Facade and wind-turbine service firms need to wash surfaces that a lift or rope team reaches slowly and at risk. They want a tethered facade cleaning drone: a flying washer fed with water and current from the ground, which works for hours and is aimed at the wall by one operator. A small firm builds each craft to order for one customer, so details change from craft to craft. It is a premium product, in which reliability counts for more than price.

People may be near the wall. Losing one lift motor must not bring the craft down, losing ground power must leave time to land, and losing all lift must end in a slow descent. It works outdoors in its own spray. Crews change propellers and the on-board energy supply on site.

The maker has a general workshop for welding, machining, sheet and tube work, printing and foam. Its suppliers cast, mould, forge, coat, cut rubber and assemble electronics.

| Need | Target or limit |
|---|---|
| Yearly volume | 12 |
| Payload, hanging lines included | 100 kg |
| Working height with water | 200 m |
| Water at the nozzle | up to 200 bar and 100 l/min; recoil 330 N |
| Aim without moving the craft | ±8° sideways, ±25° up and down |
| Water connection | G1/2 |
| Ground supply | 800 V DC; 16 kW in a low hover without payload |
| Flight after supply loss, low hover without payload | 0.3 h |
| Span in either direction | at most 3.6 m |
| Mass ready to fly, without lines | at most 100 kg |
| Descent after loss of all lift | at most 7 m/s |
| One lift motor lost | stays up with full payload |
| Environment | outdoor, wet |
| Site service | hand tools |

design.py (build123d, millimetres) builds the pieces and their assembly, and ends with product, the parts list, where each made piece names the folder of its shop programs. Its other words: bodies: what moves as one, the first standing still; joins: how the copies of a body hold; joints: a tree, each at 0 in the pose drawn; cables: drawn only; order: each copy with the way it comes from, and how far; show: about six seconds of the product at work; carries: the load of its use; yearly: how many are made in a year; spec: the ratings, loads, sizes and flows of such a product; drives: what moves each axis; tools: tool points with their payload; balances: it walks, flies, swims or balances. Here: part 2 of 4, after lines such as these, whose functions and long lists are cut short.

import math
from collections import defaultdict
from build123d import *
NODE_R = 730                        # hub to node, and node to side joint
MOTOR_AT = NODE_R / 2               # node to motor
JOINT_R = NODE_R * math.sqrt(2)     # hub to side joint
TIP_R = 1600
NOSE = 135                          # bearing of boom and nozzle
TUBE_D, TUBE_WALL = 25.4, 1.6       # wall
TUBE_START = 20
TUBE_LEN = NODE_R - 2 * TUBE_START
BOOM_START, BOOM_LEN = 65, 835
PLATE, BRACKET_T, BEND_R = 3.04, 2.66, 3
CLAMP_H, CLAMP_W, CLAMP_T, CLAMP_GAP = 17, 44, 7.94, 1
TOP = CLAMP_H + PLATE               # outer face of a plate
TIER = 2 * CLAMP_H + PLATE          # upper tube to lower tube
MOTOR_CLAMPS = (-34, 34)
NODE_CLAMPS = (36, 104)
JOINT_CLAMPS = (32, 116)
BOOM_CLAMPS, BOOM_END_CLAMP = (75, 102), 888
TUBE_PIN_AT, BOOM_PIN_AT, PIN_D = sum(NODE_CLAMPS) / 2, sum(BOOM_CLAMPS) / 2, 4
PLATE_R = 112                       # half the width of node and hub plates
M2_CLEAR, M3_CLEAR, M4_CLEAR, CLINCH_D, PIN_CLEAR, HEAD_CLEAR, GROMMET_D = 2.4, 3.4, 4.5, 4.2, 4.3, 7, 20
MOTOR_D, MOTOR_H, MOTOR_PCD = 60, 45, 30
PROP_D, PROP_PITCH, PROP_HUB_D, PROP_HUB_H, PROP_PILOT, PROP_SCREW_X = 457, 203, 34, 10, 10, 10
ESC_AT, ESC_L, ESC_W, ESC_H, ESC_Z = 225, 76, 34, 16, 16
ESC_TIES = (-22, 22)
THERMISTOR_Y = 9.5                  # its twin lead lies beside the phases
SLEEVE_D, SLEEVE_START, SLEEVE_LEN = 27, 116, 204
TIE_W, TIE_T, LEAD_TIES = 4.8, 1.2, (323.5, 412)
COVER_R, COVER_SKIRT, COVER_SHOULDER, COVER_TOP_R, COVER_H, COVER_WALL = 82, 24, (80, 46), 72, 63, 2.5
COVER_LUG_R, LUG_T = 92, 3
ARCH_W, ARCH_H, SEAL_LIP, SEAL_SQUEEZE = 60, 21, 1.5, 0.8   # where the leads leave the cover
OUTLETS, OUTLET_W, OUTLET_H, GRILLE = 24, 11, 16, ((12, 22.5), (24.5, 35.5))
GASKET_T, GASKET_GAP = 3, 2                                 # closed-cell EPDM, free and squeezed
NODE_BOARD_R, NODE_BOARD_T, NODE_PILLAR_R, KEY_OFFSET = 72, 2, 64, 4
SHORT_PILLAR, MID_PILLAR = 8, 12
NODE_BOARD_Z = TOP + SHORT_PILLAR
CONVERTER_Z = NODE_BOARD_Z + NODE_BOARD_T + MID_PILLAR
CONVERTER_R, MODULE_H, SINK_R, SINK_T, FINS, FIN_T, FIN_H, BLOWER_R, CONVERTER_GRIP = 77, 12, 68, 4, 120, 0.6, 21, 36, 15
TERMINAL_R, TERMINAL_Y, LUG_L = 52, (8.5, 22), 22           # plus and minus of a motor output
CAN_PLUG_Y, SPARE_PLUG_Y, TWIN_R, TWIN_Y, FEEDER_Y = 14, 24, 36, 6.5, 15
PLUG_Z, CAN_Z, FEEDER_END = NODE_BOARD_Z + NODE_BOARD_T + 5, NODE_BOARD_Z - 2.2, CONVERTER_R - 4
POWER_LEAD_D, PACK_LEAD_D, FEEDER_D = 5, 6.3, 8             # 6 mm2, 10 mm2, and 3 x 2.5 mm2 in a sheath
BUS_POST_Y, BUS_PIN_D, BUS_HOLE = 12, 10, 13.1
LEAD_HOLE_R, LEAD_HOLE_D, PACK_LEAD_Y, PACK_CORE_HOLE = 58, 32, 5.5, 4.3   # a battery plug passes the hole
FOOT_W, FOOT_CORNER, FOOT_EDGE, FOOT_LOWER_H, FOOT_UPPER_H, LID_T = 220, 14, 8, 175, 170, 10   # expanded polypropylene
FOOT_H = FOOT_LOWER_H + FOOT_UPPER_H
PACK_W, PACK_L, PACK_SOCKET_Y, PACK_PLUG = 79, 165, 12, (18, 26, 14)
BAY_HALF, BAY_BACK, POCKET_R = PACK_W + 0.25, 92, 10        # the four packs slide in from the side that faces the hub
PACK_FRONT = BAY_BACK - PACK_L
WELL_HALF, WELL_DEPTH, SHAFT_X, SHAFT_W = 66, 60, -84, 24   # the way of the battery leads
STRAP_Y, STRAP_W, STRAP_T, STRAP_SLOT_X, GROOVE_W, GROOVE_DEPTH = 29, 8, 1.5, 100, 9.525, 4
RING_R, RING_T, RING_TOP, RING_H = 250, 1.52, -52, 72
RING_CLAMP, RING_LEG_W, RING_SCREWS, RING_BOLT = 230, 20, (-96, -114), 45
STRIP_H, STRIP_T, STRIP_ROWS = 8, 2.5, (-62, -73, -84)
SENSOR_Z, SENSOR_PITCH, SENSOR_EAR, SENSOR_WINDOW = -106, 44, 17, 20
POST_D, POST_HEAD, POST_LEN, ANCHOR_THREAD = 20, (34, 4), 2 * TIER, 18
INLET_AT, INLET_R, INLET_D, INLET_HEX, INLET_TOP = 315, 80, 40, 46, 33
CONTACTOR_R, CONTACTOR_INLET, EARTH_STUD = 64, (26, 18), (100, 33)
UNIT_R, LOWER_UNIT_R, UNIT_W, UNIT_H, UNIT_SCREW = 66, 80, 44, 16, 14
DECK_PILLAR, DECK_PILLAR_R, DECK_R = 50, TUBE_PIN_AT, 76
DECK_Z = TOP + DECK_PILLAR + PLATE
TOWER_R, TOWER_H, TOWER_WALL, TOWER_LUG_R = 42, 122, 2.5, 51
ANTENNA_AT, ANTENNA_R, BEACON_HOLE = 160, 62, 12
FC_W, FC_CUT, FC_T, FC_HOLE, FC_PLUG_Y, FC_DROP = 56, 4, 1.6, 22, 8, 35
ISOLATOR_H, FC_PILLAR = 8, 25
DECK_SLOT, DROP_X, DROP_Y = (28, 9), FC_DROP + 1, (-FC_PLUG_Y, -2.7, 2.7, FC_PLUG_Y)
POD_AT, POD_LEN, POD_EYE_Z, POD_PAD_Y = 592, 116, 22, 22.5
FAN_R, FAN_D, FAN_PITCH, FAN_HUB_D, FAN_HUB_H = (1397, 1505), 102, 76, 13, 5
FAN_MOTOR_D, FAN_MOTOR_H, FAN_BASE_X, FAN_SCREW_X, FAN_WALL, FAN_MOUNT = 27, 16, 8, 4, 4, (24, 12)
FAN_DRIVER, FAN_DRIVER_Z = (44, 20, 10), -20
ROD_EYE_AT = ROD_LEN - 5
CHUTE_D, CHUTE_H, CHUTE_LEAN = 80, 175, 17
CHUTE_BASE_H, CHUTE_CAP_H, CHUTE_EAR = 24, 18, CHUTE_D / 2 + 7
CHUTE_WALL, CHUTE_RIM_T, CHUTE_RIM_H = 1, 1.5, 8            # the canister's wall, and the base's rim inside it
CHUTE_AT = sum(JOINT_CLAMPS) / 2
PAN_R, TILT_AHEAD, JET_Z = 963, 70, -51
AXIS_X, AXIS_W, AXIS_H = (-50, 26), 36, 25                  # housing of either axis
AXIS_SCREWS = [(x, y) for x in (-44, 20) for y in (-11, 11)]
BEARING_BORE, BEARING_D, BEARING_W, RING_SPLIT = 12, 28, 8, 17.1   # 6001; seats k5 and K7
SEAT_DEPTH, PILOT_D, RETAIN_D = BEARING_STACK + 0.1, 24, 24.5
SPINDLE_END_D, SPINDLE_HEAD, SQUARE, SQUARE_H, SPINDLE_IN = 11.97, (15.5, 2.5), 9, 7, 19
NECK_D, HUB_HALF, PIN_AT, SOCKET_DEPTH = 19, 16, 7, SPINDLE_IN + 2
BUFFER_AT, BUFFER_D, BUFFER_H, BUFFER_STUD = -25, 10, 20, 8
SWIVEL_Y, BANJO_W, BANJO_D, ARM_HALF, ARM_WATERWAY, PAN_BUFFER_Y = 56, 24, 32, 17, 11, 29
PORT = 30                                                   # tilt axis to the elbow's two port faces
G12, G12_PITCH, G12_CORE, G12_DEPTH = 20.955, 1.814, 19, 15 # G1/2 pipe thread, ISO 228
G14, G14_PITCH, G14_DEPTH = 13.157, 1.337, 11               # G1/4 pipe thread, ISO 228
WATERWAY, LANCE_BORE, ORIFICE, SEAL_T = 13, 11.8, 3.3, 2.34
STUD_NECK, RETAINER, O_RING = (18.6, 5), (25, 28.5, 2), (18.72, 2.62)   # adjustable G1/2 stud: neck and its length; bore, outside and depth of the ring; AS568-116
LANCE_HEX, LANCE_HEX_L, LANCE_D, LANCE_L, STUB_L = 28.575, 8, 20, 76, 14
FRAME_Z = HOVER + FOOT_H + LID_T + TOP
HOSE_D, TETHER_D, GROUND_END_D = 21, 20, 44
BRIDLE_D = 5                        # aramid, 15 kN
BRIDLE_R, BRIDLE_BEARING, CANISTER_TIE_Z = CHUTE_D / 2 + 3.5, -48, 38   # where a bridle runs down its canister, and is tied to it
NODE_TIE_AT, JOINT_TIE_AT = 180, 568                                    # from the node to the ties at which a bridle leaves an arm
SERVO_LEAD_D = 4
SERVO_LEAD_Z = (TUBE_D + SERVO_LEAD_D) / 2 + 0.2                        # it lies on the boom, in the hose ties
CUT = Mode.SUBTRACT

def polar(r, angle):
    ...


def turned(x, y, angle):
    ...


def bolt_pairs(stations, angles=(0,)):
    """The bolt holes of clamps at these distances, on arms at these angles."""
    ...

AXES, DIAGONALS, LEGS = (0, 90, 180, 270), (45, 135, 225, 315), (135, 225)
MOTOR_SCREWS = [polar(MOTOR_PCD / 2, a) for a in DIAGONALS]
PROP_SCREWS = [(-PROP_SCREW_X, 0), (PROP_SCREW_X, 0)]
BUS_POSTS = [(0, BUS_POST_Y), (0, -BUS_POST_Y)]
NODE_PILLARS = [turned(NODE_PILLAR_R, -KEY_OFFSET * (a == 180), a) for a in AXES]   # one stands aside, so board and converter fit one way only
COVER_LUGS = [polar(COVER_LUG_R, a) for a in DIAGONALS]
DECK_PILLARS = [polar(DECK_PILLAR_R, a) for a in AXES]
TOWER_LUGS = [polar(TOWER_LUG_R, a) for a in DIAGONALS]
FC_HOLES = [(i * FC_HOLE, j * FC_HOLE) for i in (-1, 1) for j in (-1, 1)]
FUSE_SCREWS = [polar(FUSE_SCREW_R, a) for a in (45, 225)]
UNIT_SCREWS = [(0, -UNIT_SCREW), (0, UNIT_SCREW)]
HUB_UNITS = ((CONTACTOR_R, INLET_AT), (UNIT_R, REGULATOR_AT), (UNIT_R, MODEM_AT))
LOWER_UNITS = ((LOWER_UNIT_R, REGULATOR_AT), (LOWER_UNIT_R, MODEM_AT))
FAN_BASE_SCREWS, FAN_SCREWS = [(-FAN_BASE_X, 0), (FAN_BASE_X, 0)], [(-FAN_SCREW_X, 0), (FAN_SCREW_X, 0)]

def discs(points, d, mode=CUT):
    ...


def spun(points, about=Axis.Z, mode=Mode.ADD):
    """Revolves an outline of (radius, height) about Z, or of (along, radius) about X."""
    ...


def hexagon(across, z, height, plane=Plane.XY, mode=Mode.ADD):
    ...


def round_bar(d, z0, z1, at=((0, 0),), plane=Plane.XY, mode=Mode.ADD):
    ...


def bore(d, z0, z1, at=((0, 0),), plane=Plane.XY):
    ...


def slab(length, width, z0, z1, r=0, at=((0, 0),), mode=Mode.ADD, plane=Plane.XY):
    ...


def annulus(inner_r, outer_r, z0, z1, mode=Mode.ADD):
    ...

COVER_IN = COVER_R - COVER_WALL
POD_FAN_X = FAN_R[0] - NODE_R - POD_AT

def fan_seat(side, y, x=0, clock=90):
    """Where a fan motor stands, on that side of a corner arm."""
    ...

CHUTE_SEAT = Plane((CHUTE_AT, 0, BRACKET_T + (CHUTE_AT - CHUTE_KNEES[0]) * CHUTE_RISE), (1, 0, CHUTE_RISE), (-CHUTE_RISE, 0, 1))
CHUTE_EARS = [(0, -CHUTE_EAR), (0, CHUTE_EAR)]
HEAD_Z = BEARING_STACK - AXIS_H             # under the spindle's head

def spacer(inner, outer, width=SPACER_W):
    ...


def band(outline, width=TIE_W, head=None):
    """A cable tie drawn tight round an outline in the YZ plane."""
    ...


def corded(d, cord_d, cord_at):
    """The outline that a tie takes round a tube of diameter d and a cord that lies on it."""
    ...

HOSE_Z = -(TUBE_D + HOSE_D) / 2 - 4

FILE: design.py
def make_hose_tie():
    """One loop is tight on the boom and the servos' lead; the hose slides in the other, by 3 over the pan."""
    upper = corded(TUBE_D, SERVO_LEAD_D, SERVO_LEAD_Z)
    with BuildPart() as part:
        with BuildSketch(Plane.YZ):
            add(upper)
            offset(amount=TIE_T)
            discs([(0, HOSE_Z)], HOSE_D + 1 + 2 * TIE_T, Mode.ADD)
            with Locations((0, HOSE_Z / 2)):
                Rectangle(6, 8)
            add(upper, mode=CUT)
            discs([(0, HOSE_Z)], HOSE_D + 1)
        extrude(amount=3.8, both=True)
    return part.part


def make_servo_lead_tie():
    """Goes round the tilt housing, and keeps the servo's lead on its back, away from the propellers."""
    half, high = (AXIS_X[1] - AXIS_X[0]) / 2, AXIS_W / 2
    with BuildSketch() as outline:
        Polygon((-half, -high), (half, -high), (half + 3.6, 0), (half, high), (-half, high), align=None)
    return band(outline.sketch, head=(-half - 2.5, 0))


BUNDLE = ((27, 2.6), (27, -2))      # the signal lead, and the fans' lead or a bridle, beside a tube


def lead_tie(d):
    with BuildSketch() as outline:
        Circle(d / 2)
        Polygon((3.5, d / 2 - 0.5), (3.5, 0.5 - d / 2), (26.5, -5.3), (26.5, 5.3), align=None)
        discs([(25, 0)], 11, Mode.ADD)
    return band(outline.sketch, head=(-d / 2 - 2.5, 0))


def make_lead_tie():
    return lead_tie(TUBE_D)


def make_sleeve_lead_tie():
    return lead_tie(SLEEVE_D)


def harness_tie(d):
    with BuildSketch() as outline:
        SlotOverall(68, d)
    return band(outline.sketch, head=(36.5, 0))


def make_harness_tie():
    return harness_tie(TUBE_D)


def make_sleeve_harness_tie():
    return harness_tie(SLEEVE_D)


def grommet_body(d):
    r = d / 2
    spun([(0, -2), (r + 0.5, -2), (r + 1.5, -1), (r + 1.5, 0), (r, 0), (r, PLATE), (r + 1.5, PLATE), (r + 1.5, PLATE + 1), (r + 0.5, PLATE + 2), (0, PLATE + 2)])


def make_grommet():
    with BuildPart() as part:
        grommet_body(GROMMET_D)
        bore(GROMMET_D - 7, -2, PLATE + 2)
    return part.part


def make_lead_seal():
    """Slit to its two holes, so that it goes round the leads once their plug is through the plate."""
    with BuildPart() as part:
        grommet_body(LEAD_HOLE_D)
        bore(PACK_LEAD_D, -2, PLATE + 2, [(0, -PACK_LEAD_Y), (0, PACK_LEAD_Y)])
    return part.part


def make_deck_seal():
    with BuildPart() as part:
        for grow, z0, z1 in ((0, 0, PLATE), (3, -1, 0)):
            with BuildSketch(Plane.XY.offset(z0)):
                SlotOverall(*[size + grow for size in DECK_SLOT], rotation=90)
            extrude(amount=z1 - z0)
        bore(2.5, -1, PLATE, [(DROP_X - FC_DROP + 1, y) for y in DROP_Y])
    return part.part


def arch_seal(leads):
    """Fills an arch of the cover, with a lip on either side of the wall. leads: (y, z, d) of each; a hole stays shut until its lead is pushed through."""
    with BuildPart() as part:
        annulus(COVER_IN - SEAL_LIP, COVER_R + SEAL_LIP, GASKET_GAP, ARCH_H + 2)
        slab(2 * COVER_R, ARCH_W + 4, 0, COVER_H, at=[(COVER_R, 0)], mode=Mode.INTERSECT)
        annulus(COVER_IN, COVER_R, 0, COVER_H, CUT)
        with BuildSketch(Plane.YZ, mode=Mode.PRIVATE) as arch:
            RectangleRounded(ARCH_W, 2 * ARCH_H, 4)
            offset(amount=SEAL_SQUEEZE)
        with BuildPart(mode=Mode.PRIVATE) as web:
            annulus(COVER_IN, COVER_R, GASKET_GAP, COVER_H)
            extrude(arch.sketch, amount=2 * COVER_R, mode=Mode.INTERSECT)
        add(web.part)
        for y, z, d in leads:
            bore(d, 0, 2 * COVER_R, [(y, z - TOP)], Plane.YZ)
    return part.part


ARCH_LEADS = [(y, PLUG_Z, POWER_LEAD_D) for y in TERMINAL_Y] + [(CAN_PLUG_Y, CAN_Z, 2), (-CAN_PLUG_Y, CAN_Z, 2), (SPARE_PLUG_Y, CAN_Z, 3), (TWIN_Y, CAN_Z, 4)]


def make_outer_arch_seal():
    return arch_seal(ARCH_LEADS + [(-y, PLUG_Z, POWER_LEAD_D) for y in TERMINAL_Y])


def make_inner_arch_seal():
    return arch_seal(ARCH_LEADS + [(-FEEDER_Y, PLUG_Z, FEEDER_D)])


def make_earth_terminal():
    with BuildPart() as part:
        round_bar(8.5, 0, 0.8)
        slab(8, 4, 0, 0.8, at=[(4, 0)])
        round_bar(5, 6.5, 14, [(0, 2.6)], Plane.YZ)
        bore(4.3, 0, 0.8)
    return part.part


def make_tether_tie():
    with BuildSketch() as outline:
        SlotOverall(HOSE_D + TETHER_D + 8, HOSE_D + 2)
    return band(outline.sketch, 7.6, (0, HOSE_D / 2 + 4))


def make_tube_cap():
    """Its ribs fold back in the bore."""
    with BuildPart() as part:
        r, rib = TUBE_D / 2, TUBE_D / 2 - TUBE_WALL + 0.25
        ribs = [corner for x in (3, 6, 9) for corner in ((x - 1, rib - 1.5), (x - 1, rib), (x, rib), (x + 1, rib - 1.5))]
        spun([(-2.5, 0), (-2.5, r - 1.5), (-1, r), (0, r), (0, rib - 1.5), *ribs, (10, rib - 3), (0, rib - 3), (0, 0)], Axis.X)
    return part.part


def make_wire_sleeve():
    with BuildPart() as part:
        round_bar(SLEEVE_D, 0, SLEEVE_LEN, plane=Plane.YZ)
        bore(TUBE_D, 0, SLEEVE_LEN, plane=Plane.YZ)
    return part.part


def make_foot_strap():
    """Runs through a groove of the sole, and is tied through a slot of the node's bottom plate on each side."""
    with BuildPart() as part:
        w, t, high = FOOT_W / 2, STRAP_T, FOOT_H + LID_T + PLATE
        inner = [(w, GROOVE_DEPTH), (w, FOOT_H - FOOT_EDGE), (PLATE_R, high - PLATE), (PLATE_R, high), (STRAP_SLOT_X + 1, high), (STRAP_SLOT_X + 1, high - PLATE), (PLATE_R - 3, high - PLATE), (PLATE_R - 3, high - PLATE - t)]
        outer = [(STRAP_SLOT_X + 1 - t, high - PLATE - t), (STRAP_SLOT_X + 1 - t, high + t), (PLATE_R + t, high + t), (PLATE_R + t, high - PLATE), (w + t, FOOT_H - FOOT_EDGE), (w + t, GROOVE_DEPTH - t)]
        half = inner + outer
        with BuildSketch(Plane.XZ) as side:
            Polygon(*half, *[(-x, z) for x, z in reversed(half)], align=None)
            for z, r in ((GROOVE_DEPTH, 2), (GROOVE_DEPTH - t, 2 + t)):
                fillet(side.vertices().filter_by_position(Axis.Y, z - 0.1, z + 0.1), r)
        extrude(amount=STRAP_W / 2, both=True)
    return part.part


def make_battery():
    """Its front, with the socket and a pull tab, lies at x = 0."""
    with BuildPart() as part:
        slab(PACK_W, PACK_W, 0, PACK_L, 3, plane=Plane.YZ)
        with BuildSketch(Plane.XY.offset(-PACK_W / 2)):
            with Locations((PACK_L, -PACK_W / 2), (PACK_L, PACK_W / 2)):
                Rectangle(POCKET_R, POCKET_R, rotation=45)
        extrude(amount=PACK_W, mode=CUT)
        slab(30, 12, -3, 0, 2, [(0, 24)], plane=Plane.YZ)
        slab(24, 12, 0, 16, 4, [(PACK_SOCKET_Y, 0)], CUT, Plane.YZ)  # QS8
    return part.part


def make_battery_plug():
    with BuildPart() as part:
        slab(24, 12, 0, 16, 4, plane=Plane.YZ)
        slab(*PACK_PLUG[:2], -PACK_PLUG[2] / 2, PACK_PLUG[2] / 2, 4, [(-PACK_PLUG[0] / 2, 0)])
    return part.part


def make_bus_socket():
    with BuildPart() as part:
        barrel, r, h = BUS_HOLE / 2 - 0.05, BUS_PIN_D / 2, MID_PILLAR - 1.5
        spun([(0, -7), (barrel, -7), (barrel, 0), (barrel + 1, 0), (barrel + 1, h), (r + 0.5, h), (r, h - 0.5), (r, -5.5), (0, -5.5)])
    return part.part


def make_bus_converter():
    """Five 3 kW modules of 61 x 35 x 7.4 lie potted in a cross under a round sink. Its inlet looks toward the hub, and its two output pins plug into the board below.
    At full load it loses 330 W; the blower's 20 l/s over 0.17 m2 of fin keep the sink 45 K above the air."""
    with BuildPart() as part:
        deck = MODULE_H + SINK_T
        round_bar(2 * CONVERTER_R, 0, MODULE_H)
        round_bar(2 * SINK_R, MODULE_H, deck)
        with BuildSketch(Plane.XY.offset(deck)):
            with PolarLocations((BLOWER_R + SINK_R) / 2, FINS, 180 / FINS):
                Rectangle(SINK_R - BLOWER_R - 0.2, FIN_T)
            discs(NODE_PILLARS, HEAD_CLEAR + 3)
            Circle(GRILLE[0][0] + 3)
            with PolarLocations(BLOWER_R / 2 + 5, 11):
                Rectangle(BLOWER_R - 14, 1.2, rotation=25)
        extrude(amount=FIN_H)
        bore(HEAD_CLEAR - 1, CONVERTER_GRIP, deck, NODE_PILLARS)
        bore(M3_CLEAR, 0, deck, NODE_PILLARS)
        round_bar(BUS_PIN_D, -MID_PILLAR - 4.5, 0, BUS_POSTS)
        slab(14, 13, 0.6 - MID_PILLAR, 0, 2, [(-FEEDER_END + 7, FEEDER_Y)])
    return part.part


def make_fuse_block():
    with BuildPart() as part:
        spun([(POST_HEAD[0] / 2 + 1, 0), (30, 0), (30, 32), (26, 36), (0, 36), (0, 5), (POST_HEAD[0] / 2 + 1, 5)])
        bore(3, 0, 7, FUSE_SCREWS)
    return part.part


def make_contactor():
    with BuildPart() as part:
        face, z = CONTACTOR_INLET
        spun([(0, 0), (20, 0), (20, 38), (17, 42), (0, 42)])
        slab(32, 18, 0, face, 4, [(0, z)], plane=Plane.YZ)
        slab(26, 12, face - 10, face, 3, [(0, z)], CUT, Plane.YZ)
        bore(3, 0, 7, UNIT_SCREWS)
    return part.part


def make_contactor_plug():
    with BuildPart() as part:
        slab(26, 12, -10, 0, 3, plane=Plane.YZ)
        slab(32, 18, 0, 18, 4, plane=Plane.YZ)
    return part.part


def hub_unit(fins):
    with BuildPart() as part:
        slab(UNIT_W, UNIT_W, 0, UNIT_H, 4)
        slab(UNIT_W, 3, UNIT_H - 3, UNIT_H, at=[(0, y) for y in fins], mode=CUT)
        bore(3, 0, 7, UNIT_SCREWS)
    return part.part


def make_regulator():
    return hub_unit((-14, -7, 0, 7, 14))


def make_arming_relay():
    return hub_unit((0,))


def make_tether_modem():
    return hub_unit((-12, 12))


def make_radio():
    with BuildPart() as part:
        slab(FC_W - 2, FC_W - 2, 0, LUG_T, 5)
        slab(34, 46, LUG_T, 18, 3)
        bore(M3_CLEAR, 0, LUG_T, FC_HOLES)
    return part.part


def make_antenna():
    with BuildPart() as part:
        round_bar(6.35, -10, 0)
        hexagon(9, 0, 3)
        round_bar(8, 3, 18)
        with Locations((0, 0, 18)):
            Sphere(5)
        round_bar(5, 0, 70, plane=Plane((0, 0, 18), z_dir=(1, 0, 1.1)))
    return part.part


def panel_nut(d, across, height):
    with BuildPart() as part:
        hexagon(across, 0, height)
        bore(d, 0, height)
    return part.part


def make_antenna_nut():
    return panel_nut(6.35, 8, 2.5)


def make_beacon():
    with BuildPart() as part:
        spun([(0, -10), (BEACON_HOLE / 2, -10), (BEACON_HOLE / 2, 0), (17, 0), (17, 8), (12, 13), (0, 13)])
    return part.part


def make_beacon_nut():
    return panel_nut(BEACON_HOLE, 15, 4)


def make_tether_socket():
    """Its flange lies under the plate; the plug's ring screws on the lower thread. Its leads are potted into the back shell."""
    with BuildPart() as part:
        round_bar(INLET_D, -18, 12)
        round_bar(INLET_D - 4, 12, INLET_TOP)
        hexagon(INLET_HEX, -4, 4)
    return part.part


def make_socket_nut():
    return panel_nut(INLET_D, INLET_HEX, 6)


def make_tether_plug():
    with BuildPart() as part:
        r = INLET_D / 2
        spun([(r, 0), (r + 4, 0), (r + 4, -20), (r, -23), (r, -56), (TETHER_D / 2 + 4, -70), (0, -70), (0, -12), (r, -12)])
    return part.part


def make_ground_plug():
    with BuildPart() as part:
        r = GROUND_END_D / 2
        spun([(0, 0), (TETHER_D / 2 + 4, 0), (r - 3, 20), (r, 24), (r, 80), (r - 3, 80), (r - 3, 100), (0, 100)])
    return part.part


def make_ground_coupling():
    with BuildPart() as part:
        r = GROUND_END_D / 2
        spun([(WATERWAY / 2, 0), (12.5, 0), (12.5, 36), (r, 38), (r, 80), (WATERWAY / 2, 80)])
    return part.part


def eye(d, length, collar, ring_r, wire_r):
    with BuildPart() as part:
        round_bar(d, -length, 0)
        round_bar(collar, 0, 0.6 * d)
        with Locations(Pos(0, 0, ring_r + wire_r + 0.1 * d) * Rot(90, 0, 0)):
            Torus(ring_r, wire_r)
    return part.part


def make_anchor_eye():
    return eye(10, 17, 25, 17.5, 5)  # DIN 580 M10


def make_line_eye():
    return eye(3, 6, 7, 5.5, 1.5)


def make_light_strip():
    with BuildPart() as part:
        round_bar(2 * (RING_R + STRIP_T), 0, STRIP_H)
        bore(2 * RING_R, 0, STRIP_H)
    return part.part


def ring_sensor(depth, nose_d, nose_l):
    """Looks along +z through the carrier."""
    with BuildPart() as part:
        slab(2 * SENSOR_EAR + 8, 14, -2, 0, 3)
        slab(26, 28, -depth, 0, 3)
        round_bar(nose_d, 0, nose_l)
        bore(M3_CLEAR, -2, 0, [(-SENSOR_EAR, 0), (SENSOR_EAR, 0)])
    return part.part


def make_colour_camera():
    return ring_sensor(28, 16, 14)


def make_thermal_camera():
    return ring_sensor(32, 18, 13)


def make_radar():
    return ring_sensor(22, 19, 18)


def make_range_sensor():
    with BuildPart() as part:
        round_bar(12, -56, 4, plane=Plane.YZ)
    return part.part


def parachute_rim(mode=Mode.ADD):
    """It centres the canister on the base, and the pack reaches down inside it."""
    r = CHUTE_D / 2 - CHUTE_WALL
    annulus(r - CHUTE_RIM_T, r, CHUTE_BASE_H, CHUTE_BASE_H + CHUTE_RIM_H, mode)


def make_parachute_base():
    """Holds the ejector, the free-fall trigger and its battery."""
    with BuildPart() as part:
        r = CHUTE_D / 2
        spun([(0, 0), (r - 8, 0), (r, 8), (r, CHUTE_BASE_H), (0, CHUTE_BASE_H)])
        parachute_rim()
        slab(14, 2 * CHUTE_EAR + 12, 0, LUG_T, 5)
        bore(M3_CLEAR, 0, LUG_T, CHUTE_EARS)
    return part.part


def make_parachute_canister():
    """With the canopy pressure-packed in it: 10 m2 of 26 g/m2 ripstop nylon with a pulled-down apex, on UHMW-PE lines."""
    with BuildPart() as part:
        r, top, mid = CHUTE_D / 2, CHUTE_H - 2, CHUTE_H / 2
        spun([(0, CHUTE_BASE_H), (r, CHUTE_BASE_H), (r, mid), (r + 1, mid), (r + 1, mid + 5), (r, mid + 5), (r, top), (0, top)])
        parachute_rim(CUT)
    return part.part


def make_parachute_cap():
    with BuildPart() as part:
        r, h = CHUTE_D / 2, CHUTE_H
        spun([(r, h - CHUTE_CAP_H), (r + 2.5, h - CHUTE_CAP_H), (r + 2.5, h - 2), (r + 0.5, h), (0, h), (0, h - 2), (r, h - 2)])
    return part.part


SERVO_FLANGE, SERVO_H = 4, 32


def make_servo_case():
    with BuildPart() as part:
        middle = [(sum(AXIS_X) / 2, 0)]
        slab(AXIS_X[1] - AXIS_X[0], AXIS_W, 0, SERVO_FLANGE, 4, middle)
        slab(54, 28, 0, SERVO_H, 4, middle)
        round_bar(PILOT_D - 0.05, -2, 0)
        bore(17, -2, 9)
        bore(19, 5, 9)
        bore(M3_CLEAR, 0, SERVO_FLANGE, AXIS_SCREWS)
    return part.part


def make_servo_output():
    with BuildPart() as part:
        round_bar(16.9, -2, 8.95)
        round_bar(18.9, 5.05, 8.95)
        slab(SQUARE + 0.08, SQUARE + 0.08, -2, HEAD_Z + SPINDLE_HEAD[1] + SQUARE_H + 0.1, mode=CUT)
    return part.part


def make_bearing_inner_ring():
    return spacer(BEARING_BORE, RING_SPLIT, BEARING_W)


def make_bearing_outer_ring():
    return spacer(RING_SPLIT + 0.1, BEARING_D, BEARING_W)


def make_buffer():
    with BuildPart() as part:
        round_bar(BUFFER_D, 0, BUFFER_H)
        round_bar(4, -BUFFER_STUD, 0)
    return part.part


SWIVEL_AT = SWIVEL_Y - PORT - SEAL_T        # from the stem's sealing face to the middle of the body
SWIVEL_INLET = 26


def make_swivel_stem():
    with BuildPart() as part:
        round_bar(G12, -STUB_L, 0)
        hexagon(27, 0, 7)
        round_bar(20, 7, SWIVEL_AT - 8)
        bore(WATERWAY, -STUB_L, SWIVEL_AT)
    return part.part


def make_swivel_body():
    """The stem enters from -y, the banjo from -x."""
    with BuildPart() as part:
        slab(SWIVEL_INLET + HUB_HALF, AXIS_W, -HUB_HALF, HUB_HALF, 6, [((HUB_HALF - SWIVEL_INLET) / 2, 0)], plane=Plane.XZ)
        bore(20.04, 7.9, HUB_HALF, plane=Plane.XZ)
        bore(WATERWAY, -WATERWAY / 2, HUB_HALF, plane=Plane.XZ)
        bore(WATERWAY, -SWIVEL_INLET, 0, plane=Plane.YZ)
        bore(G12, -SWIVEL_INLET, G12_DEPTH - SWIVEL_INLET, plane=Plane.YZ)
    return part.part


BANJO_NUT = TILT_AHEAD - SWIVEL_INLET - SEAL_T     # from the banjo's eye to the face of its lock nut
BANJO_BOLT_L = BANJO_W + 2 * SEAL_T + 12


def make_banjo():
    """Its stud is locked in the swivel's body, which it keeps from turning with the elbow.
    The lock nut presses a retaining ring on the port's face, and the O-ring in it seals on the stud's plain neck."""
    with BuildPart() as part:
        round_bar(BANJO_D, -BANJO_W / 2, BANJO_W / 2)
        round_bar(G12, 0, BANJO_NUT + STUB_L, plane=Plane.YZ)
        hexagon(27, BANJO_NUT - 7, 7, Plane.YZ)
        (neck_d, neck_l), (ring_bore, ring_d, depth), face = STUD_NECK, RETAINER, BANJO_NUT + SEAL_T
        round_bar(ring_d, BANJO_NUT, face, plane=Plane.YZ)
        bore(ring_bore, face - depth, BANJO_NUT + neck_l, plane=Plane.YZ)
        round_bar(neck_d, BANJO_NUT, BANJO_NUT + neck_l, plane=Plane.YZ)
        bore(G12 + 0.2, -BANJO_W / 2, BANJO_W / 2)
        bore(BANJO_D - 6, -7, 7)
        bore(WATERWAY, 0, BANJO_NUT + STUB_L, plane=Plane.YZ)
    return part.part


def make_stud_o_ring():
    with BuildPart() as part:
        Torus(sum(O_RING) / 2, O_RING[1] / 2)
    return part.part


def make_banjo_bolt():
    with BuildPart() as part:
        round_bar(G12, -BANJO_BOLT_L, 0)
        hexagon(27, 0, 9)
        bore(WATERWAY, -BANJO_BOLT_L, -6)
        bore(10, -G12, G12, [(0, -SEAL_T - BANJO_W / 2)], Plane.YZ)
    return part.part


ADAPTOR_L, HOSE_END_L, NUT_THREAD = 20, 38, 10


def make_hose_adaptor():
    with BuildPart() as part:
        round_bar(G12, -STUB_L, ADAPTOR_L)
        hexagon(27, 0, 8)
        bore(WATERWAY, -STUB_L, ADAPTOR_L)
    return part.part


def make_hose_end():
    """Its nut turns freely, and draws the cone onto the adaptor at z = 0."""
    with BuildPart() as part:
        hexagon(27, -NUT_THREAD, NUT_THREAD + 6)
        round_bar(HOSE_D + 3, 6, HOSE_END_L)
        bore(G12, -NUT_THREAD, 0)
        bore(WATERWAY, 0, HOSE_END_L)
    return part.part


def make_bonded_seal():
    with BuildPart() as part:
        round_bar(28.6, 0, SEAL_T)
        bore(21.5, 0, SEAL_T)
    return part.part

def make_jet():
    with BuildPart() as part:
        round_bar(G14, -9, 0)
        hexagon(14, 0, 9)
        spun([(0, -9), (4.5, -9), (4.5, -2), (ORIFICE / 2, 6), (ORIFICE / 2, 9), (0, 9)], mode=CUT)
    return part.part


def make_isolator():
    with BuildPart() as part:
        spun([(1.5, 0), (4, 0), (4, 2), (3.2, 4), (4, 6), (4, ISOLATOR_H), (1.5, ISOLATOR_H), (1.5, ISOLATOR_H + 6), (0, ISOLATOR_H + 6), (0, 5.5), (1.5, 5.5)])
    return part.part


def pillar(height, stud):
    with BuildPart() as part:
        hexagon(5.5, 0, height)
        if stud:
            round_bar(3, -stud, 0)
        bore(3, height - 7 if stud else 0, height)
    return part.part


def make_board_pillar():
    return pillar(SHORT_PILLAR, 0)


def make_converter_pillar():
    return pillar(MID_PILLAR, 6)


def make_deck_pillar():
    return pillar(DECK_PILLAR, 0)


def make_lower_stack_pillar():
    return pillar(FC_PILLAR, 0)


def make_upper_stack_pillar():
    return pillar(FC_PILLAR, 6)


# ================================================================ standard parts
def cap_screw(d, length):
    head, key = {2: (3.8, 1.5), 3: (5.5, 2.5), 4: (7, 3)}[d]
    with BuildPart() as part:
        round_bar(d, -length, 0)
        round_bar(head, 0, d)
        hexagon(key, 0.45 * d, d, mode=CUT)
    return part.part


def make_clamp_bolt():
    return cap_screw(4, 50)


def make_ring_bolt():
    return cap_screw(4, RING_BOLT)


def make_long_clamp_bolt():
    return cap_screw(4, 85)


def make_motor_screw():
    return cap_screw(4, 10)


def make_propeller_screw():
    return cap_screw(3, 20)


def make_fan_screw():
    return cap_screw(2, 8)


def make_short_screw():
    return cap_screw(3, 8)


def make_pillar_screw():
    return cap_screw(3, 6)


def make_servo_screw():
    return cap_screw(3, 35)


def make_button_screw():
    with BuildPart() as part:
        spun([(0, -12), (2, -12), (2, 0), (3.8, 0), (3.8, 0.4), (3.2, 1.3), (1.8, 2.2), (0, 2.2)])
        hexagon(2.5, 0.9, 2, mode=CUT)
    return part.part


def make_tapping_screw():
    with BuildPart() as part:
        spun([(0, -9.5), (0.3, -9.5), (1.45, -7.2), (1.45, 0), (2.75, 0), (2.75, 1.4), (1.8, 2.4), (0, 2.4)])
    return part.part


def make_lock_nut():
    with BuildPart() as part:
        hexagon(7, 0, 3.2)
        round_bar(6.6, 3.2, 5)
        bore(4, 0, 5)
    return part.part


def make_buffer_nut():
    return panel_nut(4, 7, 3.2)


def make_clinch_nut():
    with BuildPart() as part:
        spun([(1.5, -0.9), (CLINCH_D / 2, -0.9), (CLINCH_D / 2, 0), (3.15, 0), (3.15, 1.5), (1.5, 1.5)])
    return part.part


def spring_pin(length):
    with BuildPart() as part:
        r = PIN_D / 2
        spun([(r - 0.8, 0), (r - 0.3, 0), (r, 0.7), (r, length - 0.7), (r - 0.3, length), (r - 0.8, length)])
        slab(PIN_D, 0.5, 0, length, at=[(r, 0)], mode=CUT)
    return part.part


def make_spring_pin():
    return spring_pin(40)


def make_cross_pin():
    return spring_pin(20)


# ================================================================ where the copies stand
PLACES, BODIES, JOINS, CABLES = defaultdict(list), defaultdict(list, frame=[]), [], []
FLIP, UP, DOWN = Rot(180, 0, 0), (0, 0, 1), (0, 0, -1)
HUB = Pos(0, 0, FRAME_Z)
NODES = [HUB * Rot(0, 0, a) * Pos(NODE_R, 0, 0) for a in AXES]
SIDE_JOINTS = {a: HUB * Rot(0, 0, a) * Pos(JOINT_R, 0, 0) for a in DIAGONALS}
FRONT = HUB * Rot(0, 0, NOSE)
CORNER, LEFT, INNER, RIGHT = AXES   # the four arms of a node
PAN = FRONT * Pos(PAN_R, 0, JET_Z)
TILT = PAN * Pos(TILT_AHEAD, 0, 0)


def put(piece, place, body="frame"):
    """Stands a copy of the piece at that place, and gives its name."""
    PLACES[piece].append(place)
    name = f"{piece}-{len(PLACES[piece])}"
    BODIES[body].append(name)
    return name


def put_at(piece, frame, points, z, turn=Rot(), body="frame"):
    return [put(piece, frame * Pos(x, y, z) * turn, body) for x, y in points]


def point(frame, *xyz):
    return [round(v, 3) for v in (frame * Pos(*xyz)).position]


def way(frame, *xyz):
    return [round(v, 5) for v in ((frame * Pos(*xyz)).position - frame.position).normalized()]


def join(how, first, *others):
    JOINS.extend([first, other, how] for other in others)


def step(copies, source=None, travel=60, **more):
    copies = [copies] if isinstance(copies, str) else copies
    return {"put": copies, **({"from": list(source), "travel": travel} if source else {}), **more}


GROUPS, STAGE = [], defaultdict(list)


def group(name, *steps):
    """Something that is built aside first."""
    GROUPS.append({"group": name, "steps": list(steps)})
    return "@" + name


def clamp(frame, x, lower_stage, upper_stage, z=0, piece="Clamp half"):
    for stage, turn in ((lower_stage, FLIP), (upper_stage, Rot())):
        STAGE[stage].append(put(piece, frame * Pos(x, 0, z) * turn))


def bolts(frame, stations, top=TOP, bottom=-TOP, stage="bolts"):
    piece = "Long clamp bolt" if top - bottom > 45 else "Clamp bolt" if top - bottom > 40 else "Ring bolt"
    STAGE[stage] += put_at(piece, frame, bolt_pairs(stations), top)
    STAGE["nuts of " + stage] += put_at("Lock nut", frame, bolt_pairs(stations), bottom, FLIP)


def pin(frame, tube_name, stage="pins"):
    """A spring pin through a tube and the plates above and below it."""
    STAGE[stage].append(put("Spring pin", frame * Pos(0, 0, -TOP)))
    join("press", STAGE[stage][-1], tube_name)


def caps(frame, tube_name, length=None):
    """Steps that shut a tube at its start and, if its length is given, at its end."""
    ends = [frame] + ([frame * Pos(length, 0, 0) * Rot(0, 0, 180)] if length else [])
    names = [put("Tube cap", end) for end in ends]
    join("press", tube_name, *names)
    return [step(name, way(end, -1, 0, 0), 15) for name, end in zip(names, ends)]


def clinch(frame, points, z, sheet):
    nuts = put_at("Clinch nut", frame, points, z, FLIP)
    join("press", sheet, *nuts)
    return nuts


def bends(frame, corners, radius, body="frame"):
    """Points and headings along straight runs that meet in round bends."""
    corners = [Vector(c) for c in corners]
    runs = [b - a for a, b in zip(corners, corners[1:])]
    path = [(corners[0], runs[0])]
    for corner, a, b in zip(corners[1:], runs, runs[1:]):
        reach = radius * math.tan(math.radians(a.get_angle(b)) / 2)
        reach = min(max(reach, radius / 3), 0.49 * a.length * (2 if a is runs[0] else 1), 0.49 * b.length * (2 if b is runs[-1] else 1))
        path += [(corner - a.normalized() * reach, a), (corner + b.normalized() * reach, b)]
    path.append((corners[-1], runs[-1]))
    path = [p for k, p in enumerate(path) if k in (0, len(path) - 1) or min((p[0] - path[k - 1][0]).length, (p[0] - path[-1][0]).length) > 1]
    return [[body, point(frame, *p), way(frame, *heading)] for p, heading in path]


def cable(d, colour, frame, *corners, body="frame", then=(), radius=None):
    CABLES.append({"d": d, "finish": colour + " rubber", "through": bends(frame, corners, radius or 4 * d, body) + list(then)})


BLADE_ANGLES = {0: ((15, 140), (60, 10), (20, None), (100, 30)), 1: ((40, 110), (5, 150), (70, None), (170, 20)),
                2: ((175, 130), (100, 10), (60, None), (35, 165)), 3: ((105, 20), (25, 5), (150, None), (110, 15))}
ROTORS = []


def rotor(arm, label, upper, hand, angle):
    """One motor with its plate and propeller; hand 1 turns anticlockwise seen from above."""
    seat = arm * Pos(MOTOR_AT, 0, 0) * (Rot() if upper else FLIP) * Pos(0, 0, TOP)
    bell = seat * Rot(0, 0, (angle - arm.orientation.Z) * (1 if upper else -1))
    plate, stator, spinner = put("Motor plate", seat * Pos(0, 0, -PLATE)), put("Motor stator", seat), put("Motor rotor", bell, label)
    screws = put_at("Motor screw, thread lock", seat, MOTOR_SCREWS, -PLATE, FLIP)
    STAGE["upper plates" if upper else "lower plates"].append(group(label + " motor", step([stator, spinner]), step(plate, way(seat, *DOWN), 10), step(screws, way(seat, *DOWN), 20)))
    side = "upper" if upper else "lower"
    hub = bell * (Pos(0, 0, MOTOR_H) if upper else Pos(0, 0, MOTOR_H + PROP_HUB_H) * FLIP)
    STAGE[side + " propellers"].append(put("Propeller CCW" if hand > 0 else "Propeller CW", hub, label))
    STAGE[side + " washers"].append(put("Propeller washer", bell * Pos(0, 0, MOTOR_H + PROP_HUB_H), label))
    STAGE[side + " propeller screws"] += put_at("Propeller screw, thread lock", bell, PROP_SCREWS, MOTOR_H + PROP_HUB_H + PLATE, body=label)
    ROTORS.append({"name": label, "at": point(seat, 0, 0, MOTOR_H / 2), "axis": [0, 0, hand], "by": [stator, spinner]})


ESC_IN, ESC_OUT, LEAD_Z = ESC_AT - ESC_L / 2, ESC_AT + ESC_L / 2, ESC_Z + 8
SPARE_LEAD = [(NODE_BOARD_R, SPARE_PLUG_Y, CAN_Z), (118, SPARE_PLUG_Y, CAN_Z), (160, *BUNDLE[0]), (420, *BUNDLE[0])]   # from the board to beyond the motor
FANS = []


def speed_controller(arm, sleeve, upper):
    """The controller on its saddle, its leads from the board, its three phases to the motor, and the lead of the winding's thermistor."""
    frame, side = arm * Pos(ESC_AT, 0, 0) * (Rot() if upper else FLIP), 1 if upper else -1
    saddle, unit = put("Controller saddle", frame), put("Speed controller", frame * Pos(0, 0, ESC_Z))
    join("glue", saddle, sleeve)  # it is foam tape, which keeps it there while the ties are drawn
    STAGE["upper saddles" if upper else "lower saddles"].append(saddle)
    STAGE["upper controllers" if upper else "lower controllers"].append(unit)
    for colour, y, k in zip(("red", "black"), TERMINAL_Y, (-1, 1)):
        drop = [(118, y, PLUG_Z), (160, 5 * k, LEAD_Z)] if upper else [(108, -y, PLUG_Z), (132, -24 - 3 * k, 14), (146, -24 - 3 * k, -LEAD_Z), (172, -5 * k, -LEAD_Z)]
        cable(POWER_LEAD_D, colour, arm, (TERMINAL_R + LUG_L, side * y, PLUG_Z), *drop, (ESC_IN, 5 * k * side, side * LEAD_Z))
    drop = [(150, CAN_PLUG_Y, CAN_Z), (170, 12, LEAD_Z)] if upper else [(116, -CAN_PLUG_Y, CAN_Z), (122, -16, 8), (126, -16, -LEAD_Z), (150, -12, -LEAD_Z)]
    cable(2, "black", arm, (NODE_BOARD_R, side * CAN_PLUG_Y, CAN_Z), *drop, (ESC_IN, side * 12, side * LEAD_Z))
    for y in (-5.5, 0, 5.5):
        cable(4.5, "black", arm, (ESC_OUT, y, side * (TOP + 5)), (MOTOR_AT - MOTOR_D / 2 + 1.5, y, side * (TOP + 5)))
    cable(1.5, "black", arm, *[(x, THERMISTOR_Y, side * (TOP + 5)) for x in (ESC_OUT, MOTOR_AT - MOTOR_D / 2 + 3)])
    return unit


def fan(seat, label, angle):
    """A yaw fan; gives the steps that screw its motor to the seat."""
    bell, out = seat * Rot(0, 0, angle), way(seat, *UP)
    motor = [put("Fan stator", seat), put("Fan rotor", bell, label)]
    STAGE["fan propellers"] += [step(put("Fan propeller", bell * Pos(0, 0, FAN_MOTOR_H), label), out, 10),
                                step(put_at("Fan screw, thread lock", bell, FAN_SCREWS, FAN_MOTOR_H + FAN_HUB_H, body=label), out, 15)]
    FANS.append({"name": label, "at": point(seat, 0, 0, FAN_MOTOR_H / 2), "axis": out, "by": motor})
    return [step(motor, out, 10), step(put_at("Fan screw, thread lock", seat, FAN_BASE_SCREWS, -FAN_WALL, FLIP), way(seat, *DOWN), 55)]


def corner_tip(arm, tube_name, label, side):
    """Pod, rod and the two yaw fans, which stand on that side of the arm."""
    end, on_pod, on_rod = TUBE_START + TUBE_LEN, arm * Pos(POD_AT, 0, 0), arm * Pos(FAN_R[1] - NODE_R, 0, 0)
    pod, sensor = put("Sensor pod", on_pod), put("Range sensor", on_pod * Pos(POD_LEN, 0, POD_EYE_Z))
    driver, plug = put("Fan controller", on_pod * Pos(0, 0, FAN_DRIVER_Z)), put("Tip plug", arm * Pos(end, 0, 0) * Rot(0, 90, 0))
    rod, mount = put("Tip rod", arm * Pos(TIP_R - NODE_R - ROD_EYE_AT, 0, 0)), put("Fan mount", on_rod * (Rot() if side > 0 else FLIP))
    join("glue", tube_name, pod, plug)
    join("glue", pod, sensor, driver)
    join("glue", rod, plug, mount)
    cable(3, "black", arm, *SPARE_LEAD, (480, 18, -9), (550, 6, FAN_DRIVER_Z), (POD_AT, 6, FAN_DRIVER_Z))
    cable(4, "red", arm, (TWIN_R, 0, CAN_Z), (TWIN_R + 14, TWIN_Y, CAN_Z), (118, TWIN_Y, CAN_Z), (135, 17, 12), (165, *BUNDLE[1]), (420, *BUNDLE[1]), (470, 13, -13), (520, 0, FAN_DRIVER_Z), (POD_AT, 0, FAN_DRIVER_Z))
    cable(2.5, "black", on_pod, (0, -6, FAN_DRIVER_Z), (-14, -6, FAN_DRIVER_Z), (-22, -18, -4), (-22, -14, 14), (-14, 0, POD_EYE_Z), (POD_LEN - 56, 0, POD_EYE_Z), radius=8)
    for r, seat_y, k in zip(FAN_R, (POD_PAD_Y, FAN_MOUNT[1] / 2), (1, -1)):  # three phases in one sleeve
        x, y, z = r - NODE_R - POD_AT, side * (seat_y + 3.5), FAN_DRIVER_Z - 1
        cable(3, "black", on_pod, (FAN_DRIVER[0], 3 * k * side, z), (FAN_DRIVER[0] + 7, 3 * k * side, z), (x - 15, y, z), (x - 9, y, -9), radius=9.2)
    out, back = way(arm, 1, 0, 0), way(arm, -1, 0, 0)
    inner = group(label + " pod", step(pod), *fan(on_pod * fan_seat(side, POD_PAD_Y, POD_FAN_X, 45), label + " inner fan", 25), step(driver, back, 50), step(sensor, out, 70))
    outer = group(label + " fan mount", step(mount), *fan(on_rod * fan_seat(side, FAN_MOUNT[1] / 2), label + " outer fan", 0))
    return [step(inner, out, 130), step(plug, out, 30), step(rod, out, 40), step(outer, out, 120)]


def battery_leads(sole, plug_y, plug_z, hole_angle, rise):
    """From a plug up the foot's shaft, across its well from the first height in rise to the second, and through both plates to the board, where they are soldered."""
    for k in (-1, 1):
        across = k * math.copysign(PACK_LEAD_Y, polar(1, hole_angle)[0])
        start, hole = (PACK_FRONT - PACK_PLUG[0] / 2, plug_y + k * PACK_LEAD_Y), turned(LEAD_HOLE_R, across, hole_angle)
        cable(PACK_LEAD_D, "red" if across > 0 else "black", sole, (*start, plug_z + PACK_PLUG[2] / 2), (*start, rise[0]), (*hole, rise[1]), (*hole, FOOT_H + LID_T + TOP + NODE_BOARD_Z), radius=20)


def foot(node, label):
    """The foot with its four batteries; gives its straps, and what they go round."""
    sole, inward = node * Pos(0, 0, -TOP - LID_T - FOOT_H), way(node, -1, 0, 0)
    lower, upper, lid = put("Foot lower", sole), put("Foot upper", sole * Pos(0, 0, FOOT_LOWER_H)), put("Foot lid", sole * Pos(0, 0, FOOT_H))
    STAGE["feet"].append(group(label + " foot", step(lower), step(upper, UP, 10), step(lid, UP, 10)))
    well, plugs = FOOT_H - WELL_DEPTH, []
    for tier, bearing, rise in ((0, 135, (well + 7, well + 50)), (1, 45, (well + 18, well + 18))):  # the lower packs have their sockets outward, the upper ones inward
        z = FOOT_LOWER_H - BAY_HALF + (tier + 0.5) * PACK_W
        for side in (-1, 1):
            y, socket = side * BAY_HALF / 2, side * (-1) ** tier
            pack = put("Battery", sole * Pos(PACK_FRONT, y, z) * (Rot() if socket > 0 else FLIP))
            plugs.append(put("Battery plug", sole * Pos(PACK_FRONT, y + socket * PACK_SOCKET_Y, z)))
            join("press", pack, plugs[-1])  # sprung contacts grip, and let go by hand
            battery_leads(sole, y + socket * PACK_SOCKET_Y, z, side * bearing, rise)
            STAGE["batteries"].append(step(pack, inward, FOOT_W))
    door = put("Foot door", sole * Location(Plane((-FOOT_W / 2, 0, FOOT_LOWER_H), UP, (1, 0, 0))))
    STAGE["batteries"] += [step(plugs, inward, 45), step(door, inward, 45)]
    return put_at("Foot strap", sole, [(0, -STRAP_Y), (0, STRAP_Y)], 0), (lower, upper)


def node_electrics(node, label):
    """The top plate with board, converter, seals and cover."""
    plate, holes = put("Node top plate", node * Pos(0, 0, CLAMP_H)), [node * Rot(0, 0, a) * Pos(LEAD_HOLE_R, 0, 0) for a in DIAGONALS]
    nuts = clinch(node, COVER_LUGS, CLAMP_H, plate)
    STAGE["upper plates"].append(group(label + " top", step(plate), step(nuts, DOWN, 10), step(put_at("Board pillar", node, NODE_PILLARS, TOP), UP, 10),
                                       step(put_at("Pillar screw, thread lock", node, NODE_PILLARS, CLAMP_H, FLIP), DOWN, 15)))
    STAGE["top seals"] += [put("Lead seal", hole * Pos(0, 0, CLAMP_H)) for hole in holes] + [put("Cover gasket", node * Pos(0, 0, TOP))]
    join("glue", plate, STAGE["top seals"][-1])
    STAGE["bottom seals"] += [put("Lead seal", hole * Pos(0, 0, -TOP)) for hole in holes]
    board, sockets = put("Distribution board", node * Pos(0, 0, NODE_BOARD_Z)), put_at("Bus socket", node, BUS_POSTS, NODE_BOARD_Z + NODE_BOARD_T)
    join("solder", board, *sockets)
    STAGE["boards"].append(group(label + " board", step(board), step(sockets, UP, 10)))
    STAGE["converter pillars"] += put_at("Converter pillar", node, NODE_PILLARS, NODE_BOARD_Z + NODE_BOARD_T)
    STAGE["converters"].append(put("Bus converter", node * Pos(0, 0, CONVERTER_Z)))
    STAGE["converter screws"] += put_at("Converter screw, thread lock", node, NODE_PILLARS, CONVERTER_Z + CONVERTER_GRIP)
    STAGE["converter gaskets"].append(put("Converter gasket", node * Pos(0, 0, CONVERTER_Z + MODULE_H)))
    join("glue", STAGE["converters"][-1], STAGE["converter gaskets"][-1])
    STAGE["arch seals"] += [put("Inner arch seal" if a == INNER else "Outer arch seal", node * Rot(0, 0, a) * Pos(0, 0, TOP)) for a in AXES]
    join("glue", STAGE["top seals"][-1], *STAGE["arch seals"][-4:])  # they stay on the gasket, with their leads, when the cover is lifted
    STAGE["covers"].append(put("Node cover", node * Pos(0, 0, TOP)))
    STAGE["cover screws"] += put_at("Short screw, thread lock", node, COVER_LUGS, TOP + LUG_T)


def cross(k, node):
    """A node with its four arms, seven rotors and foot."""
    label, bridled = f"node {k + 1}", DIAGONALS[k] != NOSE
    bottom = put("Node bottom plate", node * Pos(0, 0, -TOP))
    STAGE["middle plates"].append(bottom)
    for j, (angle, word) in enumerate(zip(AXES, ("corner", "left", "inner", "right"))):
        arm, inner = node * Rot(0, 0, angle), angle == INNER
        start = arm * Pos(TUBE_START, 0, 0)
        pipe = upper_pipe = put("Arm tube", start)
        sleeve = put("Wire sleeve", arm * Pos(SLEEVE_START, 0, 0))
        join("crimp", sleeve, pipe)  # it is shrunk on with hot air
        pin(arm * Pos(TUBE_PIN_AT, 0, 0), pipe)
        steps = [step(pipe), step(sleeve, way(arm, -1, 0, 0), 320)] + (caps(start, pipe) + corner_tip(arm, pipe, label, -(-1) ** k) if angle == CORNER else caps(start, pipe, TUBE_LEN))
        STAGE["upper tubes"].append(group(f"{label} {word} arm", *steps))
        on_node, on_motor = NODE_CLAMPS, [MOTOR_AT + x for x in MOTOR_CLAMPS]
        for x in on_node:
            clamp(arm, x, "seats", "caps")
        for x in on_motor:
            clamp(arm, x, "seats" if inner else "hanging seats", "caps")
        bolts(arm, [*on_node, *on_motor], bottom=-TIER - CLAMP_H if inner else -TOP)
        hand = (-1) ** (j + k)
        rotor(arm, f"{label} {word} upper", True, hand, BLADE_ANGLES[k][j][0])
        units = [speed_controller(arm, sleeve, True)]
        if inner:
            on_hub = [NODE_R - x for x in NODE_CLAMPS]
            from_hub = arm * Pos(NODE_R, 0, -TIER) * Rot(0, 0, 180)
            start = from_hub * Pos(TUBE_START, 0, 0)
            pipe = put("Arm tube", start)
            STAGE["lower tubes"].append(group(label + " lower tube", step(pipe), *caps(start, pipe, TUBE_LEN)))
            pin(from_hub * Pos(TUBE_PIN_AT, 0, 0), pipe, "lower pins")
            STAGE["middle plates"].append(put("Tie plate", arm * Pos(MOTOR_AT, 0, -TOP)))
            for x in (*on_node, *on_motor, NODE_R - RING_CLAMP):
                clamp(arm, x, "hanging lower seats", "lower caps", -TIER)
            clamp(arm, NODE_R - TUBE_PIN_AT, "hub seats", "lower caps", -TIER, "Hub clamp")
            clamp(arm, NODE_R - TUBE_PIN_AT, "seats", "caps", 0, "Hub clamp")
            bolts(arm, on_hub, bottom=-TIER - TOP)
        else:
            rotor(arm, f"{label} {word} lower", False, -hand, BLADE_ANGLES[k][j][1])
            units.append(speed_controller(arm, sleeve, False))
        if inner or angle == CORNER or angle == LEFT and bridled:  # the arms that leads run along
            stations = (*LEAD_TIES, JOINT_TIE_AT) if angle == LEFT else LEAD_TIES
            ties = put_at("Harness tie" if inner else "Lead tie", arm, [(x, 0) for x in stations], 0)
            join("tie", upper_pipe, *ties)
            STAGE["ties"] += ties
        if bridled and angle in (LEFT, INNER):  # the bridle crosses taut from one to the other
            STAGE["ties"].append(put("Sleeve harness tie" if inner else "Sleeve lead tie", arm * Pos(NODE_TIE_AT, 0, 0)))
            join("tie", sleeve, STAGE["ties"][-1])
        for tie in put_at("Short tie" if inner else "Long tie", arm, [(ESC_AT + x, 0) for x in ESC_TIES], 0):
            join("tie", tie, *units, *([sleeve] if inner else []))
            STAGE["ties"].append(tie)
    node_electrics(node, label)
    straps, strapped = foot(node, label)
    for strap in straps:
        join("tie", strap, bottom, *strapped)
    STAGE["straps"] += straps


for k, node in enumerate(NODES):
    cross(k, node)
BOOM = put("Boom", FRONT * Pos(BOOM_START, 0, 0))
STAGE["upper tubes"].append(group("boom", step(BOOM), *caps(FRONT * Pos(BOOM_START, 0, 0), BOOM, BOOM_LEN)))
pin(FRONT * Pos(BOOM_PIN_AT, 0, 0), BOOM)
for x in BOOM_CLAMPS:
    clamp(FRONT, x, "seats", "caps")
bolts(FRONT, BOOM_CLAMPS)
clamp(FRONT, BOOM_END_CLAMP, "hanging seats", "caps")
bolts(FRONT * FLIP, [BOOM_END_CLAMP], stage="gimbal bolts")


SLING_AT, SLING_R, SLING_Z = 125, 190, (TUBE_D + BRIDLE_D) / 2 + 0.2   # the hitches, and the loop that lies between them


def parachute(leg, k, label):
    """Its bridle is drawn taut from tie to tie, clear of the propellers, and ends on the sling at the hub. The ties part when the canopy opens."""
    arm, radial = NODES[k] * Rot(0, 0, LEFT), HUB * Rot(0, 0, AXES[k])
    bracket = put("Parachute bracket", leg * Pos(0, 0, TOP))
    seat = leg * Pos(0, 0, TOP) * Location(CHUTE_SEAT)
    STAGE["brackets"].append(group(label + " bracket", step(bracket), step(clinch(seat, CHUTE_EARS, -BRACKET_T, bracket), way(seat, *DOWN), 10)))
    parts = [put("Parachute " + part, seat) for part in ("base", "canister", "cap")]
    STAGE["parachutes"] += [step(parts, way(seat, *UP), 30), step(put_at("Short screw, thread lock", seat, CHUTE_EARS, LUG_T), way(seat, *UP), 15)]
    STAGE["canister ties"].append(put("Canister tie", seat * Pos(0, 0, CANISTER_TIE_Z) * Rot(0, 0, BRIDLE_BEARING) * Rot(0, 90, 0)))
    join("tie", parts[1], STAGE["canister ties"][-1])
    end = NODE_R - CHUTE_AT - CHUTE_D / 2 * math.cos(math.radians(CHUTE_LEAN)) + 4
    outer_bend, inner_bend = JOINT_TIE_AT + 12, NODE_TIE_AT - 10
    cable(3, "black", arm, *SPARE_LEAD[:-1], (outer_bend - 4, *BUNDLE[0]), (602, 0, 28), (612, 0, 57), (end, 0, 57), radius=10)
    lying = SLING_Z + BRIDLE_D
    across = [] if AXES[k] == 270 else [point(HUB, *polar(SLING_R + 10, 315 - AXES[k] / 2), lying)]
    cable(BRIDLE_D, "black", Location(), *[point(seat, *polar(BRIDLE_R, BRIDLE_BEARING), z) for z in (CHUTE_H - CHUTE_CAP_H, CANISTER_TIE_Z - 8)], *[point(arm, x, *BUNDLE[1]) for x in (outer_bend, inner_bend)],
          *[point(radial, x, 28.5, 3.5) for x in (NODE_R - inner_bend, 265)], point(radial, 220, 28.5, lying), *across, point(HUB, 0, -SLING_R, lying))


for k, (angle, joint) in enumerate(SIDE_JOINTS.items()):
    gimbal = angle == NOSE
    for leg_angle in LEGS:
        leg, loaded = joint * Rot(0, 0, leg_angle), leg_angle == LEGS[1] and not gimbal
        for x in JOINT_CLAMPS:
            clamp(leg, x, "hanging seats", "caps")
        if gimbal:
            bolts(leg * FLIP, JOINT_CLAMPS, stage="gimbal bolts")
        else:
            bolts(leg, JOINT_CLAMPS, TOP + BRACKET_T * loaded)
        if loaded:
            parachute(leg, k, f"parachute {k + 1}")
    if not gimbal:
        STAGE["upper plates"].append(put("Joint plate", joint * Pos(0, 0, CLAMP_H)))
        STAGE["lower plates"].append(put("Joint plate", joint * Pos(0, 0, -TOP)))
# The sling is hitched round both tubes of two opposite inner arms, so the craft hangs level under the three canopies, by its hub
SLING = [(SLING_AT, -SLING_Z, 0), (SLING_AT, -SLING_Z, -TIER - SLING_Z), (SLING_AT, SLING_Z, -TIER - SLING_Z), (SLING_AT, SLING_Z, SLING_Z), (SLING_AT, -30, SLING_Z), (160, -100, SLING_Z), (80, -SLING_R, SLING_Z)]
cable(BRIDLE_D, "black", HUB, *SLING, *[(-x, y, z) for x, y, z in reversed(SLING)], radius=15.05)

# ---- Hub
MAINS = HUB * Rot(0, 0, INLET_AT)
INLET, UNDER_HUB = MAINS * Pos(INLET_R, 0, 0), -TIER - TOP
HUB_FLOOR = UNDER_HUB + PLATE


def earth_stud(z):
    """Steps that fix an earth terminal on the plate whose upper face lies at z."""
    at = MAINS * Pos(*EARTH_STUD, z)
    return [step(put("Button screw", at * Pos(0, 0, -PLATE) * FLIP), DOWN, 15), step(put("Earth terminal", at), UP, 15), step(put("Lock nut", at * Pos(0, 0, 0.8)), UP, 15)]


FLOOR_UNITS = [HUB * Rot(0, 0, a) * Pos(r, 0, 0) for r, a in LOWER_UNITS]
HUB_BASE = group("hub base", step(put("Hub bottom plate", HUB * Pos(0, 0, UNDER_HUB))), step(put("Tether socket", INLET * Pos(0, 0, UNDER_HUB)), DOWN, 40),
                 step(put("Socket nut", INLET * Pos(0, 0, HUB_FLOOR)), UP, 35), *earth_stud(HUB_FLOOR),
                 step([put(piece, frame * Pos(0, 0, HUB_FLOOR)) for piece, frame in zip(("Arming relay", "Regulator"), FLOOR_UNITS)], UP, 20),
                 step([s for frame in FLOOR_UNITS for s in put_at("Short screw, thread lock", frame, UNIT_SCREWS, UNDER_HUB, FLIP)], DOWN, 15))
STAGE["middle plates"].append(put("Hub middle plate", HUB * Pos(0, 0, -TOP)))
UNITS = [HUB * Rot(0, 0, a) * Pos(r, 0, 0) for r, a in HUB_UNITS]
STAGE["upper plates"].append(group(
    "hub top", step(put("Hub top plate", HUB * Pos(0, 0, CLAMP_H))), step(put("Anchor post", HUB * Pos(0, 0, TOP)), UP, 85),
    step([put(piece, frame * Pos(0, 0, TOP)) for piece, frame in zip(("Contactor", "Regulator", "Tether modem", "Fuse block"), (*UNITS, HUB))] + put_at("Deck pillar", HUB, DECK_PILLARS, TOP), UP, 20),
    step([s for frame, at in (*[(u, UNIT_SCREWS) for u in UNITS], (HUB, FUSE_SCREWS + DECK_PILLARS)) for s in put_at("Short screw, thread lock", frame, at, CLAMP_H, FLIP)], DOWN, 15), *earth_stud(TOP)))
CONTACTOR_PLUG = put("Contactor plug", UNITS[0] * Pos(CONTACTOR_INLET[0], 0, TOP + CONTACTOR_INLET[1]))
join("press", CONTACTOR_PLUG, "Contactor-1")
ANCHOR = put("Anchor eye", HUB * Pos(0, 0, UNDER_HUB) * FLIP)
PLUG = put("Tether plug", INLET * Pos(0, 0, UNDER_HUB - 6))

DECK, ON_DECK = put("Deck", HUB * Pos(0, 0, DECK_Z - PLATE)), HUB * Pos(0, 0, DECK_Z)
FC_Z = [ISOLATOR_H + k * (FC_T + FC_PILLAR) for k in range(3)]   # two controllers, then the radio
MAST = ON_DECK * Rot(0, 0, ANTENNA_AT) * Pos(ANTENNA_R, 0, 0)
DECK_SEALS = [put("Deck seal", ON_DECK * Rot(0, 0, a) * Pos(FC_DROP - 1, 0, -PLATE)) for a in AXES]
join("press", DECK, *DECK_SEALS)
AVIONICS = group(
    "avionics", step(DECK), step(clinch(ON_DECK, TOWER_LUGS, -PLATE, DECK), DOWN, 10), step(put_at("Isolator", ON_DECK, FC_HOLES, 0), UP, 10),
    step(DECK_SEALS, DOWN, 10),
    step(put_at("Short screw, thread lock", ON_DECK, FC_HOLES, -PLATE, FLIP), DOWN, 15),
    step(put("Flight controller", ON_DECK * Pos(0, 0, FC_Z[0])), UP, 15), step(put_at("Lower stack pillar", ON_DECK, FC_HOLES, FC_Z[0] + FC_T), UP, 15),
    step(put("Flight controller", ON_DECK * Pos(0, 0, FC_Z[1])), UP, 15), step(put_at("Upper stack pillar", ON_DECK, FC_HOLES, FC_Z[1] + FC_T), UP, 15),
    step(put("Radio", ON_DECK * Pos(0, 0, FC_Z[2])), UP, 15), step(put_at("Short screw, thread lock", ON_DECK, FC_HOLES, FC_Z[2] + LUG_T), UP, 15),
    step(put("Antenna", MAST), UP, 20), step(put("Antenna nut", MAST * Pos(0, 0, -PLATE) * FLIP), DOWN, 15))
DECK_SCREWS = put_at("Short screw, thread lock", ON_DECK, DECK_PILLARS, 0)
TOWER = group("tower", step(put("Tower", ON_DECK)), step(put("Beacon", ON_DECK * Pos(0, 0, TOWER_H)), UP, 20),
              step(put("Beacon nut", ON_DECK * Pos(0, 0, TOWER_H - TOWER_WALL) * FLIP), DOWN, 130))
